**Hand-over note: cassette for 200 mm wafer frames**

The customer dices wafers on film frames and moves them between tape mounter, saw and die bonder. They need an open-fronted cassette that stores and carries 25 frames. Volume is 3,000 a year.

**Given by frame and machines**
- Steel frame: 276 mm over its flats, 296 mm over its round edges, 1.2 mm thick, 0.2 kg with wafer.
- Lowest frame rests 12 mm above the table. Pitch is 6.35 mm, first to last within 0.2 mm at room temperature.
- Frames enter about 2 mm above their seats, up to 1.5 mm off in height and 2 mm sideways.
- Pushed home, a frame lies centred within 0.5 mm, its front flat at most 5 mm behind the cassette's front edge.
- Table blocks stand 290 mm apart, starting 80 mm behind the front edge. Height available is 215 mm.
- Ahead of those blocks there is 30 mm free on each side, and 20 mm in front of the cassette.

**Use**
- Carried in one gloved hand. Empty mass at most 3 kg; lifting strength 300 N.
- Tilted 30° forwards or back, no frame may leave its place. Releasing the frames takes one finger, at most 10 N, no tool and no loose parts.
- Stacks three high, full. A 50 N sideways push must not slide one cassette off another.
- Clean-room air, drops of deionised water, no grease. Washed, and blown dry at up to 70 °C.
- Static must drain from frame to table through less than 10⁹ ohm.

**Money and means**
Factory cost should stay under 140 euros. We mill, turn, weld, fold sheet and assemble in house. Regular suppliers cover castings, plastics, rubber, springs and wire forms, profiles, stampings, surface treatment and fasteners.

---

### What the frames and the hand demand

Twenty-five frames weigh 5 kg, so a cassette at the mass limit weighs 8 kg full, or 78 N. The 300 N lift is nearly four times that. The bottom cassette of a stack carries its own frames and two full cassettes, 21 kg; I design for 210 N.

The frames weigh 49 N together. At 30° of tilt, 24.5 N of this pushes them out of the front, which must still open fully for the gripper.

### Two walls that hold the pitch

A moulded comb is cheap, but a 0.2 % spread in shrinkage moves the last seat by 0.3 mm, over the limit. An extruded ribbed wall suits the straight slots, but ordinary profile tolerances over 150 mm are also wider than 0.2 mm. I therefore mill each wall from plate, cutting all its slots from one zero.

Each wall holds about 0.38 litre of metal. In steel the pair would weigh 6 kg; in 6061-T6 aluminium it weighs about 2 kg.

The blocks and the frame settle the thickness. Slot roots 278 mm apart give a frame 2 mm of total side play. An outside width of 288 mm then leaves 5 mm of wall behind 7 mm deep slots, 12 mm in all. A frame pushed fully to one side still rests 5 mm deep on the opposite ribs.

Slots are 4.8 mm high, leaving ribs of 1.55 mm. The inner front edge has a 7 mm bevel, where a funnel opens each slot to about 5.8 mm and thins the rib noses to 0.5 mm. At the front face the roots stand 282 mm apart. The slots run through to the rear, so they drain.

### Where a frame comes to rest

A flat rear bar would set depth but not side position. Two upright bars instead meet the frame's round edge, one on each side. When the frame touches both, it is centred.

Each stop is a 10 mm square aluminium bar with 1.5 mm edge radii, in a recess across the ribs. Its contact edge lies 148.03 mm from the cassette's centre, against the frame's 148 mm radius. The frame rests 0.06 mm behind centre, so a depth of 276 mm puts its front flat level with the front edge.

### Carrying without a tall handle

A fixed handle needs about 45 mm above the 188 mm walls. That makes 233 mm, too high for the machine and in the way of stacking. Handles on the sides would need two hands and would foul the blocks.

Two U-shaped handles therefore fold apart into a channel between the walls. Raised, they lean about 16° past upright until the grips meet in one hand. Folded, they stay below the wall tops.

The channel also ties the walls together. A flat 3 mm plate would bend about 6 mm under the 300 N lift; 14 mm high rims cut that to about 0.25 mm. At the rod holes, bending is 150 N × 112 mm = 16,800 N·mm, or about 40 MPa. Milling the channel from solid would turn 70 % of the metal into chips, so the cost aim points to a 6063-T6 extrusion.

With the walls closing its ends, a plain channel would hold nearly 0.3 litre of wash water until the cassette is tipped. Its floor therefore has an 8 mm drain hole in each corner, where bending is least.

Each handle turns on a 3.2 mm rod. With the handle slid against one rim, the farther eye is 11 mm from its own rim and bends the rod with 70 N × 11 mm = 770 N·mm. That is 240 MPa, enough to bend soft stainless for good, so the rods are spring-hard 301. A set screw in the front rim tightens each against the floor of a blind seat in the rear rim.

The handles are dissipative polycarbonate. One moulding serves both sides when turned over, so 6,000 pieces a year share one tool.

### Closing the front without a door

A full-width hinged door would sweep about 264 mm forwards, where 20 mm is free. A lift-out bar is a loose part. I use one upright 2.5 mm wire, hinged in the right wall, that crosses all 25 places near the frames' round corner.

The wire parks in a groove outside the wall. It swings 315° outwards, round the front edge and back inside. Its 31 mm arms pass the seated frames by about 0.4 mm and need 26 mm at the side and 11 mm in front.

Shut, it stands 2.7 mm ahead of the seated frames. The contact is oblique, so at 30° the wire takes 24.5 N / 0.593 = 41 N. This force acts about 10 mm past the pivot centre and presses the wire onto its stop instead of opening it.

The lower arm clicks 0.75 mm deep into notches in an acetal detent, which runs clean without grease. Each arm is bent 2° further than it sits, to give the notch force. A head on the lower tip is captive above the detent. Steps in the right wall keep the arms within the stacking height.

### Base and stack

Two 18 × 6 mm aluminium crossbars fit under the lowest frame, 1.5 mm above the table and 4.5 mm below the frame. Their ends lie in milled seats, so one screw per end is enough.

With a friction of 0.2, two full cassettes resist only 31 N sideways. Domed stainless pins in the wall tops therefore enter sockets in the cassette above, while the wall edges carry the weight.

### How each piece is made

- **Walls:** milled on both faces. Slots are wider than a 4 mm cutter, and recesses have round ends.
- **Top plate:** one extruded section, sawn, milled to length, drilled and tapped. A long drill reaches the rear rod seats through the front rim.
- **Crossbars and stops:** sawn from bar. Matched crossbars and the top plate set the width.
- **Handles and detent:** injection moulded. The handles need side cores for their eyes; the detent needs none.
- **Rods and retainer:** cut or bent from spring wire.
- **Pins:** turned.

Aluminium is anodised black with a static-dissipative seal; threads, screw seats and the walls' undersides stay bare. Bought parts are eight M3 cap screws, five M3 countersunk screws and two M4 set screws, all stainless.

### Putting it together

1. Press a pin into each wall and screw in its rear stop.
2. Lay the handles in the channel, slide in the rods and tighten the set screws.
3. Join crossbars and top plate to the left wall, then add the right wall. Square the body and tighten.
4. Insert the retainer's upper tip and spring its head under the lower step. Hook the detent over the head and screw it on.

### Check against the brief

- **Seat height and pitch:** 12 and 6.35 mm as drawn; the 0.2 mm is to be tested on first plates.
- **Entry errors:** not shown beyond nominal sizes, which leave only 0.2 mm to spare. A frame 2 mm off sideways has 1.9 mm of height error available; 1.7 mm is needed. The 0.2 mm allowed over the pitch can use up the rest, so the slot mouths need a tolerance sum before release.
- **Centring and front flat:** both within 0.1 mm at nominal sizes. That meets the flat's 5 mm. For the 0.5 mm of centring, 0.1 mm of error at both stop edges already moves a frame 0.2 mm, so stop and wall tolerances have still to be set.
- **Width and height:** met, 288.5 mm of 290 with the wire parked and 193.5 mm of 215 with pins.
- **Free space:** met, 26 mm of 30 beside and 11 mm of 20 ahead.
- **Empty mass:** met, 2.7 kg of 3.
- **One-hand carrying:** missed for large hands; there is 78 mm between the legs, and such a hand is about 95 mm broad without its glove. Handles and channel must be drawn wider before mould and die are cut, then tested with large gloves.
- **300 N lift:** to be tested. Rods see 240 MPa, the top plate about 40 and the grips about 21.
- **Stacking:** met. Each wall takes 105 N, or about 0.1 MPa, and one pin taking all 50 N sees about 23 MPa, where 303 yields above 200.
- **30° tilt:** to be tested. The wire should first yield near 145 N, against 41 N. Backwards it is met: the stops stand 258 mm apart, too close for a 276 mm frame.
- **Release force:** missed after a forward tilt. I estimate 5 to 6 N for the notch; frames leaning on the wire add at least 49 N × 0.2 / 0.59 × 10 / 31 = 5.4 N, and rubbing on them about 49 N × 0.2 / 0.59 × 0.2 = 3.3 N, so they may need pushing home before it opens. Before its mould is cut, the detent must stop the wire nearer to dead centre, though still past it, and hold it there in a shallower notch. Notch and rubbing alone take 8.3 to 9.3 N, so the stop's angle and the notch's depth have still to be worked out together; the model has neither change yet. Both leave less margin against springing open, so this and the force are to be tested with 25 leaning frames. No tool or loose part is needed.
- **Clean room and 70 °C:** there is no grease and the materials suit 80 °C, so these two are met. Particles rubbed off by frames and wire have still to be counted.
- **Washing and drying:** to be tested. The slots drain, and the top channel empties through its four corner holes. A film of water can stay on its flat floor, and a few millilitres in the upturned pockets of the folded handles, so blowing dry needs the test.
- **Static path:** to be tested, as it depends on the seal.
- **Cost:** not costed. The extrusion, the shared handle tool and sawn bar serve it, but milling time and suppliers' prices must be added up against the 140 euros.

Some weak spots stay open. Frames can slide 4.1 mm with side play, and more where the wire bows at mid-height or twists towards its top, which has no stop; the customer must say whether that still counts as in place. A hard bump may bend the wire, so I must also ask which bumps it has to survive, and size it for them. Handles can slide 7 mm along their rods. Thin rib noses need checking for burrs.

design.py (build123d, millimetres) builds the pieces and their assembly, and ends with product, the parts list, where each made piece names the folder of its shop programs. Its other words: bodies: what moves as one, the first standing still; joins: how the copies of a body hold; joints: a tree, each at 0 in the pose drawn; holds_by: the pair that keeps a setting, or hand, or load; flexible: thin and springy; stops: copies that meet at the end of a range; order: each copy with the way it comes from, and how far; show: about six seconds of the product at work; bends: pressed aside as the other moves; carries: the load of its use; yearly: how many are made in a year; spec: the ratings, loads, sizes and flows of such a product; turn: leaves its place by turning.

FILE: design.py
"""Wafer frame cassette: 25 places for 200 mm film frames, two folding handles and a wire retainer."""
from math import acos, asin, degrees, radians, tan

from build123d import *


# Side plates
WIDTH, DEPTH, HEIGHT = 288, 276, 188
PLATE_T, CORNER_R = 12, 2
INNER, FRONT = WIDTH / 2 - PLATE_T, -DEPTH / 2
BEVEL, BEVEL_R = 7, 3

# Frame slots for film frame 200: their roots stand 278 apart
SLOTS, PITCH, FIRST_SEAT = 25, 6.35, 12
SLOT_W, SLOT_DEPTH, SLOT_R = 4.8, 7, 0.5
MOUTH_W, MOUTH_DEPTH, MOUTH_R = 5.6, 9, 2
FUNNEL_R = 3  # runs 0.7 outside the bevel, and tapers the ribs' noses to 0.5
FUNNEL_ENDS = [(x, FRONT + BEVEL - 1 - x) for x in (-2, 5.5)]
SLOT_Z = FIRST_SEAT + SLOT_W / 2

# Top plate
TOP_L, TOP_W, TOP_H = 2 * INNER, 113, 14
RIM, FLOOR, TOP_R = 6, 3, 0.5
DRAIN_D, DRAIN_IN = 8, 6  # a hole in each corner of the floor, its centre this far from rim and end
AXIS_H = 9  # rods and screws over its underside
TOP_Z = HEIGHT - TOP_H
AXIS_Z = TOP_Z + AXIS_H
RIM_YS = (-(TOP_W - RIM) / 2, (TOP_W - RIM) / 2)

# Crossbars, kept from turning by their seats
BAR_W, BAR_T, BAR_R = 18, 6, 1.5
BAR_YS, BAR_Z = (-16.5, 117.5), 4.5
SEAT_L, SEAT_W = 24.5, 6.3
SEAT_DEPTH = 2
BAR_L = 2 * (INNER + SEAT_DEPTH)

# Rear stops: their round edges meet the frame's 296 circle and centre it between the stacking pins
STOP_W, STOP_L, STOP_R = 10, 167, 1.5
STOP_Y, STOP_Z = 76.5, 3
STOP_HOLES = (10, STOP_L - 10)
RECESS_W, RECESS_DEPTH, RECESS_TOP = 12, SLOT_DEPTH, 182

# Screws. All go in with a low-outgassing thread locker, which is not drawn
M3, M3_CORE, M3_CLEAR = 3, 2.5, 3.4
M4, M4_CORE = 4, 3.3
CBORE_D, CBORE_DEPTH, CSINK_D = 6, 3.2, 6.72
CAP_L, STOP_SCREW_L, DETENT_SCREW_L, SET_L = 16, 14, 8, 3
END_TAP, END_DRILL, SET_TAP = 10.5, 12.5, 4.2
CAP_SCREWS = [(y, AXIS_Z) for y in RIM_YS] + [(y, BAR_Z) for y in BAR_YS]
STOP_SCREWS = [(STOP_Y, STOP_Z + z) for z in STOP_HOLES]
POINT = tan(radians(31))  # slope of a drill's point

# Stacking pins, and the sockets for those of the cassette below
PIN_D, PIN_H = 5, 5.5
PIN_HOLE, PIN_HOLE_DEPTH = 4, 10
SHANK_D, SHANK_L, SHANK_LEAD = PIN_HOLE + 0.03, 7, 0.4  # press fit in a reamed hole
SOCKET_D, SOCKET_DEPTH = 5.5, 7

# Hinge rods: a set screw in the front rim tightens each against the floor of a blind seat in the rear rim
ROD_XS, ROD_D, ROD_CHAMFER = (-20, 20), 3.2, 0.3
ROD_L, ROD_SEAT = 108.1, 4
SET_Y = TOP_W / 2 - RIM + ROD_SEAT + ((M4_CORE - ROD_D) / 2 + ROD_CHAMFER) * POINT - ROD_L - SET_L

# Handles
HANDLE_W, HANDLE_T, REACH, SLANT = 94, 8, 54, 4.5
LEG_W, GRIP_W, OUTER_R, INNER_R = 8, 8.5, 10, 3
EYE, EYE_R, EYE_BORE = 4, 3.5, 3.5
WALL, DRAFT, POCKET_R, WEB_R = 1.6, 1, 0.6, 0.4
LEG_RIB_X, GRIP_RIB_Y = 30, 15
LONG_REACH = REACH + (HANDLE_W / 2 - OUTER_R) * tan(radians(SLANT))
DROOP = degrees(asin((AXIS_H - FLOOR - HANDLE_T / 2) / LONG_REACH))  # the grip lies on the top plate's floor
END_PLAY = (TOP_W - HANDLE_W) / 2 - RIM  # along the rod, each way, as far as the rims
LEFT_SWING, RIGHT_SWING = 169.2, 170.3  # until one handle lies on the other

# Wire retainer, and its steps and groove in the right plate
WIRE_D, WIRE_R, WIRE_CHAMFER, ARM = 2.5, 4, 0.3, 31  # the upright swings 0.4 clear of the seated frames
ARM_LOW, ARM_HIGH, PIVOT_X, PIVOT_Y = 2.5, 185.5, PLATE_T / 2, -116.5
STEP_Y, STEP_LOW, STEP_HIGH = -83, 4, 181
TOE_L, TOE_RISE = 20, 1.5
GROOVE_W, GROOVE_DEPTH, GROOVE_LEAD = 6, 2, 1.5
PIVOT_D, PIVOT_DEPTH = 2.7, 10  # hole for the upper tip
HEAD_D, HEAD_H, HEAD_Z = 4, 1.5, 7.8  # the lower tip is headed like a spoke
HEAD_HOLE, HEAD_HOLE_DEPTH = 4.4, 5.7
FREE = 2  # degrees by which each arm is bent further than it sits: the lower one presses into its notch with 5 N
TIP_LOW = HEAD_Z + HEAD_H
TIP_HIGH = STEP_HIGH - PIVOT_DEPTH - ((PIVOT_D - WIRE_D) / 2 + WIRE_CHAMFER) * POINT  # it bears in its hole's cone
PARKED = degrees(acos((PLATE_T - PIVOT_X - GROOVE_DEPTH + WIRE_D / 2) / ARM))  # from +x, on the groove's floor
SHUT = 125  # from +x: 3 ahead of the seated frames, and so far past centre that they press it onto its stop
WIRE_SWING = 360 + PARKED - SHUT

# Detent under the lower step, measured from the retainer's pivot
DETENT_W, DETENT_L, DETENT_T, DETENT_R = 14.5, 28, 3.5, 2
DETENT_SIDE, DETENT_FRONT, DETENT_Z = 4.5, -7, 3
DETENT_TOP = DETENT_Z + DETENT_T
NECK_D, NECK_CSINK, KEYHOLE_D, KEYHOLE_AT = 2.8, 8, 4.3, 4
LUG_W, LUG_L, LUG_H, LUG_AT = 2, 10, 2.5, 7.5
FIX_X, FIX_Y = -2.5, 15.5

ON_BASE = (Align.CENTER, Align.CENTER, Align.MIN)
HANGING = (Align.CENTER, Align.CENTER, Align.MAX)


def blind_hole(d, depth, thread=0, thread_depth=0):
    """A drilled hole with its point, from z = 0 downward, tapped if a thread is given."""
    with BuildPart() as hole:
        with BuildSketch(Plane.XZ):
            Polygon((0, 0), (0, -depth - d / 2 * POINT), (d / 2, -depth), (d / 2, 0), align=None)
        revolve()
        if thread:
            Cylinder(thread / 2, thread_depth, align=HANGING)
    return hole.part


def frame_slot():
    """One slot, with a mouth that opens in height and depth, and a funnel along the bevel."""
    with BuildPart() as slot:
        with BuildSketch(Plane.XZ.offset(-FRONT)):
            RectangleRounded(2 * MOUTH_DEPTH, MOUTH_W, MOUTH_R)
        with BuildSketch(Plane.XZ.offset(-FRONT - BEVEL)):
            RectangleRounded(2 * SLOT_DEPTH, SLOT_W, MOUTH_R)
        loft(ruled=True)
        with BuildSketch(Plane.XZ):
            RectangleRounded(2 * SLOT_DEPTH, SLOT_W, SLOT_R)
        extrude(amount=DEPTH / 2, both=True)
        outer, inner = (Vector(end) for end in FUNNEL_ENDS)
        with BuildSketch(Plane((outer + inner) / 2, x_dir=inner - outer, z_dir=(0, 0, 1))):
            SlotCenterToCenter((inner - outer).length, 2 * FUNNEL_R)
            split(bisect_by=Plane.XZ)
        revolve(axis=Axis(outer, inner - outer))
    return slot.part


def plate_outline(stepped):
    """A side plate seen from the side; the steps clear the retainer's arms."""
    with BuildSketch() as outline:
        Rectangle(DEPTH, HEIGHT, align=(Align.CENTER, Align.MIN))
        if stepped:
            with Locations((STEP_Y, STEP_LOW - HEIGHT), (STEP_Y, STEP_HIGH)):
                Rectangle(DEPTH, HEIGHT, align=(Align.MAX, Align.MIN), mode=Mode.SUBTRACT)
            with Locations((FRONT, STEP_LOW)):
                Polygon((0, 0), (TOE_L, 0), (0, TOE_RISE), align=None, mode=Mode.SUBTRACT)
        fillet([v for v in outline.vertices() if abs(v.X) > DEPTH / 2 - 1 or 1 < v.Y < HEIGHT - 1], CORNER_R)
    return outline.sketch


def side_plate(stepped):
    """What both side plates share. The rib tips lie at x = 0, the outer face at x = PLATE_T."""
    with BuildPart() as plate:
        with BuildSketch() as plan:
            Rectangle(PLATE_T, DEPTH, align=(Align.MIN, Align.CENTER))
            chamfer(plan.vertices().sort_by_distance((0, FRONT))[0], BEVEL)
            fillet(plan.vertices().sort_by_distance((0, FRONT))[:2], BEVEL_R)
        extrude(amount=HEIGHT)
        with BuildSketch(Plane.YZ):
            add(plate_outline(stepped))
        extrude(amount=PLATE_T, mode=Mode.INTERSECT)
        with Locations([(0, 0, SLOT_Z + i * PITCH) for i in range(SLOTS)]):
            add(frame_slot(), mode=Mode.SUBTRACT)
        # recess for the rear stop, open at the bottom
        with BuildSketch(Plane.YZ), Locations((STOP_Y, 0)):
            SlotOverall(2 * RECESS_TOP, RECESS_W, rotation=90)
        extrude(amount=RECESS_DEPTH, mode=Mode.SUBTRACT)
        # seats for the crossbars
        with BuildSketch(Plane.YZ), Locations([(y, BAR_Z) for y in BAR_YS]):
            SlotOverall(SEAT_L, SEAT_W)
        extrude(amount=SEAT_DEPTH, mode=Mode.SUBTRACT)
        with Locations(Plane.YZ.offset(PLATE_T)):
            with Locations(CAP_SCREWS):
                CounterBoreHole(M3_CLEAR / 2, CBORE_D / 2, CBORE_DEPTH)
            with Locations(STOP_SCREWS):
                CounterSinkHole(M3_CLEAR / 2, CSINK_D / 2, counter_sink_angle=90)
        with Locations((PLATE_T / 2, 0, HEIGHT)):
            add(blind_hole(PIN_HOLE, PIN_HOLE_DEPTH), mode=Mode.SUBTRACT)
        with Locations(Location((PLATE_T / 2, 0, 0), (180, 0, 0))):
            add(blind_hole(SOCKET_D, SOCKET_DEPTH), mode=Mode.SUBTRACT)
    return plate.part


def make_left_plate():
    with BuildPart() as plate:
        add(side_plate(stepped=False).mirror(Plane.YZ))
    return plate.part


def make_right_plate():
    with BuildPart() as plate:
        add(side_plate(stepped=True))
        # groove in which the retainer parks
        with BuildSketch(), Locations((PLATE_T, STEP_Y)):
            Polygon((0, 0), (-GROOVE_DEPTH, 0), (-GROOVE_DEPTH, -GROOVE_W), (-GROOVE_LEAD, -GROOVE_W),
                    (0, -GROOVE_W - GROOVE_LEAD), align=None)
        extrude(amount=HEIGHT, mode=Mode.SUBTRACT)
        # seat for the detent
        with BuildSketch(Plane.YZ), Locations((PIVOT_Y + DETENT_FRONT + DETENT_L / 2, 0)):
            RectangleRounded(DETENT_L + 2 * CORNER_R, 2 * DETENT_TOP, CORNER_R)
        extrude(amount=PIVOT_X + DETENT_SIDE, mode=Mode.SUBTRACT)
        with Locations((PIVOT_X + FIX_X, PIVOT_Y + FIX_Y, 0)):
            Cylinder(M3 / 2, SLOT_Z, align=ON_BASE, mode=Mode.SUBTRACT)
        with Locations((PIVOT_X, PIVOT_Y, STEP_HIGH)):
            add(blind_hole(PIVOT_D, PIVOT_DEPTH), mode=Mode.SUBTRACT)
        with Locations(Location((PIVOT_X, PIVOT_Y, STEP_LOW), (180, 0, 0))):
            add(blind_hole(HEAD_HOLE, HEAD_HOLE_DEPTH), mode=Mode.SUBTRACT)
    return plate.part


def top_section():
    """The extruded channel of the top plate."""
    with BuildSketch() as section:
        Rectangle(TOP_W, TOP_H, align=(Align.CENTER, Align.MIN))
        with Locations((0, FLOOR)):
            Rectangle(TOP_W - 2 * RIM, TOP_H, align=(Align.CENTER, Align.MIN), mode=Mode.SUBTRACT)
        fillet(section.vertices(), TOP_R)
    return section.sketch


def make_top_plate():
    with BuildPart() as top:
        with BuildSketch(Plane.YZ):
            add(top_section())
        extrude(amount=TOP_L / 2, both=True)
        with Locations([Location((s * TOP_L / 2, y, AXIS_H), (0, s * 90, 0)) for s in (-1, 1) for y in RIM_YS]):
            add(blind_hole(M3_CORE, END_DRILL, M3, END_TAP), mode=Mode.SUBTRACT)
        with Locations([Location((x, -TOP_W / 2, AXIS_H), (90, 0, 0)) for x in ROD_XS]):
            add(blind_hole(M4_CORE, TOP_W - RIM + ROD_SEAT, M4, SET_TAP), mode=Mode.SUBTRACT)
        # drain holes
        with Locations([(s * (TOP_L / 2 - DRAIN_IN), t * (TOP_W / 2 - RIM - DRAIN_IN), 0) for s in (-1, 1) for t in (-1, 1)]):
            Cylinder(DRAIN_D / 2, TOP_H, mode=Mode.SUBTRACT)
    return top.part


def make_crossbar():
    with BuildPart() as bar:
        with BuildSketch(Plane.YZ):
            RectangleRounded(BAR_W, BAR_T, BAR_R)
        extrude(amount=BAR_L / 2, both=True)
        with Locations([Location((s * BAR_L / 2, 0, 0), (0, s * 90, 0)) for s in (-1, 1)]):
            add(blind_hole(M3_CORE, END_DRILL, M3, END_TAP), mode=Mode.SUBTRACT)
    return bar.part


def make_rear_stop():
    with BuildPart() as stop:
        with BuildSketch():
            RectangleRounded(STOP_W, STOP_W, STOP_R)
        extrude(amount=STOP_L)
        with Locations(Plane.YZ), Locations([(0, z) for z in STOP_HOLES]):
            Hole(M3 / 2)
    return stop.part


def handle_outline(inset=0):
    """The handle's U with its slanting grip, drawn in by inset all round."""
    slope = tan(radians(SLANT))
    outside = (HANDLE_W / 2 - inset, REACH - inset, OUTER_R - inset, Mode.ADD)
    inside = (HANDLE_W / 2 - LEG_W + inset, REACH - GRIP_W + inset, INNER_R + inset, Mode.SUBTRACT)
    with BuildSketch() as outline:
        for half, reach, radius, mode in (outside, inside):
            corners = (reach + half * slope, -half), (reach - half * slope, half)
            Polygon((inset - EYE, -half), *corners, (inset - EYE, half), align=None, mode=mode)
            fillet([outline.vertices().sort_by_distance(corner)[0] for corner in corners], radius)
    return outline.sketch


def handle_pockets(closed_eyes):
    """The five pockets of one face, between the ribs, from z = 0 upward."""
    with BuildPart() as pockets:
        with BuildSketch() as plan:
            add(handle_outline(WALL))
            with Locations((LEG_RIB_X, 0)):
                Rectangle(WALL, HANDLE_W, mode=Mode.SUBTRACT)
            with Locations((REACH, -GRIP_RIB_Y), (REACH, GRIP_RIB_Y)):
                Rectangle(REACH, WALL, mode=Mode.SUBTRACT)
            if closed_eyes:
                with Locations((EYE_BORE / 2 - EYE, 0)):
                    Rectangle(2 * EYE, HANDLE_W, mode=Mode.SUBTRACT)
            fillet(plan.edges().filter_by(GeomType.LINE).filter_by(lambda e: e.length < LEG_W).vertices(), POCKET_R)
        extrude(amount=(HANDLE_T - WALL) / 2, taper=DRAFT)
        fillet(pockets.edges().group_by(Axis.Z)[-1], WEB_R)
    return pockets.part


def make_handle():
    """It turns about the y axis. Both faces are cored out to a middle web; the eyes are rounded on one side."""
    with BuildPart() as handle:
        extrude(handle_outline(), HANDLE_T / 2, both=True, taper=DRAFT)
        fillet(handle.edges().group_by(Axis.Z)[0].group_by(Axis.X)[0], EYE_R)
        with Locations((0, 0, -HANDLE_T / 2)):
            add(handle_pockets(closed_eyes=True), mode=Mode.SUBTRACT)
        with Locations((0, 0, HANDLE_T / 2)):
            add(handle_pockets(closed_eyes=False).mirror(Plane.XY), mode=Mode.SUBTRACT)
        with Locations([(0, s * (HANDLE_W - LEG_W) / 2, 0) for s in (-1, 1)]):
            Cylinder(EYE_BORE / 2 + WALL, LEG_W - WALL, rotation=(90, 0, 0))
        with Locations(Plane.XZ):
            Hole(EYE_BORE / 2)
    return handle.part


def make_hinge_rod():
    with BuildPart() as rod:
        Cylinder(ROD_D / 2, ROD_L, align=ON_BASE)
        chamfer(rod.edges().filter_by(GeomType.CIRCLE), ROD_CHAMFER)
    return rod.part


def make_retainer():
    """It turns about the z axis, sprung between the floor of its upper hole and the detent, which holds its head captive."""
    # The preload bows the upright by 1.5 toward the pivot; drawn straight
    with BuildPart() as wire:
        with BuildLine(Plane.XZ):
            FilletPolyline((0, TIP_LOW), (0, ARM_LOW), (ARM, ARM_LOW), (ARM, ARM_HIGH), (0, ARM_HIGH), (0, TIP_HIGH),
                           radius=WIRE_R)
        with BuildSketch(Plane.XY.offset(TIP_LOW)):
            Circle(WIRE_D / 2)
        sweep()
        chamfer(wire.faces().filter_by(GeomType.PLANE).sort_by(Axis.Z)[-1].edges(), WIRE_CHAMFER)
        with Locations((0, 0, HEAD_Z)):
            Cylinder(HEAD_D / 2, HEAD_H, align=ON_BASE)
    return wire.part


def make_detent():
    """The retainer's lower arm rides on its underside and clicks into a notch at each end; a lug stops it when shut."""
    with BuildPart() as detent:
        with BuildSketch(Plane.XY.offset(DETENT_TOP)), Locations((DETENT_SIDE, DETENT_FRONT)):
            RectangleRounded(DETENT_W, DETENT_L, DETENT_R, align=(Align.MAX, Align.MIN))
        extrude(amount=-DETENT_T, taper=DRAFT)
        for angle in (PARKED, SHUT):
            with BuildSketch(Plane.YZ.rotated((0, 0, angle))), Locations((0, ARM_LOW)):
                RectangleRounded(WIRE_D, WIRE_D, WIRE_D / 4, rotation=45)
            extrude(amount=ARM, mode=Mode.SUBTRACT)
        with BuildSketch(Plane.XY.offset(DETENT_TOP).rotated((0, 0, SHUT))), Locations((LUG_AT, -WIRE_D / 2)):
            RectangleRounded(LUG_L, LUG_W, LUG_W / 4, align=(Align.MIN, Align.MAX))
        extrude(amount=-DETENT_T - LUG_H)
        # keyhole, through which the wire's head is put before fitting
        with BuildSketch(Plane.XY.rotated((0, 0, PARKED))):
            SlotCenterPoint((KEYHOLE_AT / 2, 0), (KEYHOLE_AT, 0), NECK_D)
            with Locations((KEYHOLE_AT, 0)):
                Circle(KEYHOLE_D / 2)
        extrude(amount=DETENT_TOP, mode=Mode.SUBTRACT)
        with Locations((0, 0, DETENT_Z)):
            Cone(NECK_CSINK / 2, 0, NECK_CSINK / 2, align=ON_BASE, mode=Mode.SUBTRACT)  # clears the wire's bend
        with Locations(Location((FIX_X, FIX_Y, DETENT_Z), (180, 0, 0))):
            CounterSinkHole(M3_CLEAR / 2, CSINK_D / 2, counter_sink_angle=90)
    return detent.part


def make_stacking_pin():
    with BuildPart() as pin:
        Cylinder(SHANK_D / 2, SHANK_L, align=HANGING)
        chamfer(pin.edges().sort_by(Axis.Z)[0], SHANK_LEAD)
        Cylinder(PIN_D / 2, PIN_H - PIN_D / 2, align=ON_BASE)
        with Locations((0, 0, PIN_H - PIN_D / 2)):
            Sphere(PIN_D / 2, arc_size1=0, align=ON_BASE)
    return pin.part


def hex_socket(across_flats, depth):
    with BuildPart() as socket:
        with BuildSketch():
            RegularPolygon(across_flats / 2, 6, major_radius=False)
        extrude(amount=-depth)
    return socket.part


def make_cap_screw():
    """ISO 4762 M3."""
    with BuildPart() as screw:
        Cylinder(5.5 / 2, M3, align=ON_BASE)
        chamfer(screw.edges().sort_by(Axis.Z)[-1], 0.25)
        Cylinder(M3 / 2, CAP_L, align=HANGING)
        with Locations((0, 0, M3)):
            add(hex_socket(2.5, 1.6), mode=Mode.SUBTRACT)
    return screw.part


def countersunk_screw(length):
    """ISO 10642 M3."""
    with BuildPart() as screw:
        Cone(M3 / 2, CSINK_D / 2, (CSINK_D - M3) / 2, align=HANGING)
        Cylinder(M3 / 2, length, align=HANGING)
        add(hex_socket(2, 1.3), mode=Mode.SUBTRACT)
    return screw.part


def make_stop_screw():
    return countersunk_screw(STOP_SCREW_L)


def make_detent_screw():
    return countersunk_screw(DETENT_SCREW_L)


def make_set_screw():
    """ISO 4026 M4."""
    with BuildPart() as screw:
        Cylinder(M4 / 2, SET_L, align=HANGING)
        chamfer(screw.edges().sort_by(Axis.Z)[0], 0.45)
        add(hex_socket(2, 1.2), mode=Mode.SUBTRACT)
    return screw.part


if __name__ == "__main__":
    crossbar, rear_stop, handle, rod, pin = make_crossbar(), make_rear_stop(), make_handle(), make_hinge_rod(), make_stacking_pin()
    cap_screw, stop_screw, set_screw = make_cap_screw(), make_stop_screw(), make_set_screw()
    assembly = Compound(children=[
        Location((-INNER, 0, 0)) * make_left_plate(),  # Left plate-1
        Location((INNER, 0, 0)) * make_right_plate(),  # Right plate-1
        Location((0, 0, TOP_Z)) * make_top_plate(),  # Top plate-1
        *[Location((0, y, BAR_Z)) * crossbar for y in BAR_YS],  # Crossbar
        *[Location((s * (INNER + RECESS_DEPTH - STOP_W / 2), STOP_Y, STOP_Z)) * rear_stop for s in (-1, 1)],  # Rear stop
        Location((ROD_XS[0], 0, AXIS_Z), (0, 180 - DROOP, 0)) * handle,  # Handle-1
        Location((ROD_XS[1], 0, AXIS_Z), (0, DROOP, 0)) * handle,  # Handle-2
        *[Location((x, SET_Y + SET_L, AXIS_Z), (-90, 0, 0)) * rod for x in ROD_XS],  # Hinge rod
        Location((INNER + PIVOT_X, PIVOT_Y, 0), (0, 0, PARKED)) * make_retainer(),  # Retainer-1
        Location((INNER + PIVOT_X, PIVOT_Y, 0)) * make_detent(),  # Detent-1
        Location((INNER + PIVOT_X + FIX_X, PIVOT_Y + FIX_Y, DETENT_Z), (180, 0, 0)) * make_detent_screw(),  # Detent screw-1
        *[Location((s * (INNER + PLATE_T / 2), 0, HEIGHT)) * pin for s in (-1, 1)],  # Stacking pin
        *[Location((s * (WIDTH / 2 - CBORE_DEPTH), y, z), (0, s * 90, 0)) * cap_screw for s in (-1, 1) for y, z in CAP_SCREWS],  # Cap screw
        *[Location((s * WIDTH / 2, y, z), (0, s * 90, 0)) * stop_screw for s in (-1, 1) for y, z in STOP_SCREWS],  # Stop screw
        *[Location((x, SET_Y, AXIS_Z), (90, 0, 0)) * set_screw for x in ROD_XS],  # Set screw
    ])

ANODISED = "black anodised"
SPRING_WIRE = {"material": "stainless spring steel 301", "finish": "stainless steel"}
STAINLESS = {"material": "stainless steel 304", "finish": "stainless steel"}
product = {
    "name": "Wafer frame cassette",
    "yearly": 3000,
    "pieces": {
        "Left plate": {"folder": "left_plate", "material": "aluminium 6061-T6", "finish": ANODISED},
        "Right plate": {"folder": "right_plate", "material": "aluminium 6061-T6", "finish": ANODISED},
        "Top plate": {"folder": "top_plate", "material": "aluminium 6063-T6", "finish": ANODISED},
        "Crossbar": {"folder": "crossbar", "material": "aluminium 6061-T6", "finish": ANODISED},
        "Rear stop": {"folder": "rear_stop", "material": "aluminium 6061-T6", "finish": ANODISED},
        "Handle": {"folder": "handle", "material": "PC ESD", "finish": "black plastic"},
        "Hinge rod": {"folder": "hinge_rod", **SPRING_WIRE},
        "Retainer": {"folder": "retainer", **SPRING_WIRE, "flexible": True},
        "Detent": {"folder": "detent", "material": "acetal (POM)", "finish": "black plastic"},
        "Stacking pin": {"folder": "stacking_pin", "material": "stainless steel 303", "finish": "stainless steel"},
        "Cap screw": {"bought": f"ISO4762 M3x{CAP_L}", **STAINLESS},
        "Stop screw": {"bought": f"ISO10642 M3x{STOP_SCREW_L}", **STAINLESS},
        "Detent screw": {"bought": f"ISO10642 M3x{DETENT_SCREW_L}", **STAINLESS},
        "Set screw": {"bought": f"ISO4026 M4x{SET_L}", **STAINLESS},
    },
    "bodies": {"frame": ["Left plate-1"], "left handle": ["Handle-1"], "right handle": ["Handle-2"], "retainer": ["Retainer-1"]},
    "joins": [["Stacking pin-1", "Left plate-1", "press"], ["Stacking pin-2", "Right plate-1", "press"]],
    "joints": [
        {"name": "left handle", "type": "turn-slide", "on": "frame", "moves": "left handle", "at": [ROD_XS[0], 0, AXIS_Z],
         "axis": [0, 1, 0], "range": {"turn": [0, LEFT_SWING], "slide": [-END_PLAY, END_PLAY]}, "holds_by": "hand"},
        {"name": "right handle", "type": "turn-slide", "on": "frame", "moves": "right handle", "at": [ROD_XS[1], 0, AXIS_Z],
         "axis": [0, -1, 0], "range": {"turn": [0, RIGHT_SWING], "slide": [-END_PLAY, END_PLAY]}, "holds_by": "hand"},
        {"name": "retainer", "type": "hinge", "on": "frame", "moves": "retainer", "at": [INNER + PIVOT_X, PIVOT_Y, STEP_HIGH],
         "axis": [0, 0, -1], "range": [0, WIRE_SWING], "holds_by": ["Retainer-1", "Detent-1"]},
    ],
    "bends": [["Retainer-1", "Detent-1"]],
    "stops": [
        {"joint": "left handle.turn", "at": 0, "between": ["Handle-1", "Top plate-1"]},
        {"joint": "left handle.turn", "at": LEFT_SWING, "between": ["Handle-1", "Handle-2"]},
        {"joint": "right handle.turn", "at": 0, "between": ["Handle-2", "Top plate-1"]},
        {"joint": "right handle.turn", "at": RIGHT_SWING, "between": ["Handle-2", "Handle-1"]},
        *[{"joint": f"{side} handle.slide", "at": s * END_PLAY, "between": [f"Handle-{n}", "Top plate-1"]}
          for n, side in ((1, "left"), (2, "right")) for s in (-1, 1)],
        {"joint": "retainer", "at": 0, "between": ["Retainer-1", "Right plate-1"]},
        {"joint": "retainer", "at": WIRE_SWING, "between": ["Retainer-1", "Detent-1"]},
    ],
    "order": [
        {"put": ["Left plate-1"]},
        {"put": ["Stacking pin-1"], "from": [0, 0, 1], "travel": 20},
        {"put": ["Rear stop-1"], "from": [1, 0, 0], "travel": 20},
        {"put": ["Stop screw-1", "Stop screw-2"], "from": [-1, 0, 0], "travel": 25},
        {"group": "top", "steps": [
            {"put": ["Top plate-1"]},
            {"put": ["Handle-1", "Handle-2"], "from": [0, 0, 1], "travel": 25},
            {"put": ["Hinge rod-1", "Hinge rod-2"], "from": [0, -1, 0], "travel": 120},
            {"put": ["Set screw-1", "Set screw-2"], "from": [0, -1, 0], "travel": 15}]},
        {"put": ["Crossbar-1", "Crossbar-2"], "from": [1, 0, 0], "travel": 20},
        {"put": ["Cap screw-3", "Cap screw-4"], "from": [-1, 0, 0], "travel": 30},
        {"put": ["@top"], "from": [1, 0, 0], "travel": 20},
        {"put": ["Cap screw-1", "Cap screw-2"], "from": [-1, 0, 0], "travel": 30},
        {"group": "right side", "steps": [
            {"put": ["Right plate-1"]},
            {"put": ["Stacking pin-2"], "from": [0, 0, 1], "travel": 20},
            {"put": ["Rear stop-2"], "from": [-1, 0, 0], "travel": 20},
            {"put": ["Stop screw-3", "Stop screw-4"], "from": [1, 0, 0], "travel": 25}]},
        {"put": ["@right side"], "from": [1, 0, 0], "travel": 30},
        {"put": [f"Cap screw-{n}" for n in range(5, 9)], "from": [1, 0, 0], "travel": 30},
        # The upper tip goes in first, and the head is sprung under the step.
        {"put": ["Retainer-1"], "turn": {"at": [INNER + PIVOT_X, PIVOT_Y, STEP_HIGH], "axis": [0, -1, 0], "angle": 3},
         "path": [[0, 0, 12], [30, 0, 0]]},
        {"put": ["Detent-1"], "from": [-1, 0, 0], "travel": 20},  # the head is sprung down and hooked through the keyhole
        {"put": ["Detent screw-1"], "from": [0, 0, -1], "travel": 20},
    ],
    "show": [
        {"move": {"retainer": WIRE_SWING}, "seconds": 2},
        {"move": {"left handle.turn": 108, "right handle.turn": 108}, "seconds": 1.5},
        {"move": {"left handle.turn": 0, "right handle.turn": 0}, "seconds": 1.2},
        {"move": {"retainer": 0}, "seconds": 1.5},
    ],
    "carries": [{"on": ["Left plate-1", "Right plate-1"], "newtons": 210}],  # its frames, and two full cassettes on top
    "spec": {
        "size": [WIDTH + WIRE_D - GROOVE_DEPTH, DEPTH, HEIGHT + PIN_H], "grams": 2700, "wafer": 200, "range_c": [0, 80],
        "mates": [["Left plate-1", "frame slots 200"], ["Right plate-1", "frame slots 200"]],
        # A lift of 300 N: each eye lifts its rod, and each handle is pulled along its legs, here as it lies folded
        "loads": [*[{"on": f"Handle-{n}", "newtons": 150, "way": [s, 0, 0], "at": [x + s * (REACH - GRIP_W), 0, AXIS_Z]}
                    for n, s, x in zip((1, 2), (-1, 1), ROD_XS)],
                  *[{"on": f"Hinge rod-{n}", "newtons": 75, "way": [0, 0, 1], "at": [x, s * (HANDLE_W - LEG_W) / 2, AXIS_Z]}
                    for n, x in zip((1, 2), ROD_XS) for s in (-1, 1)]],
    },
}
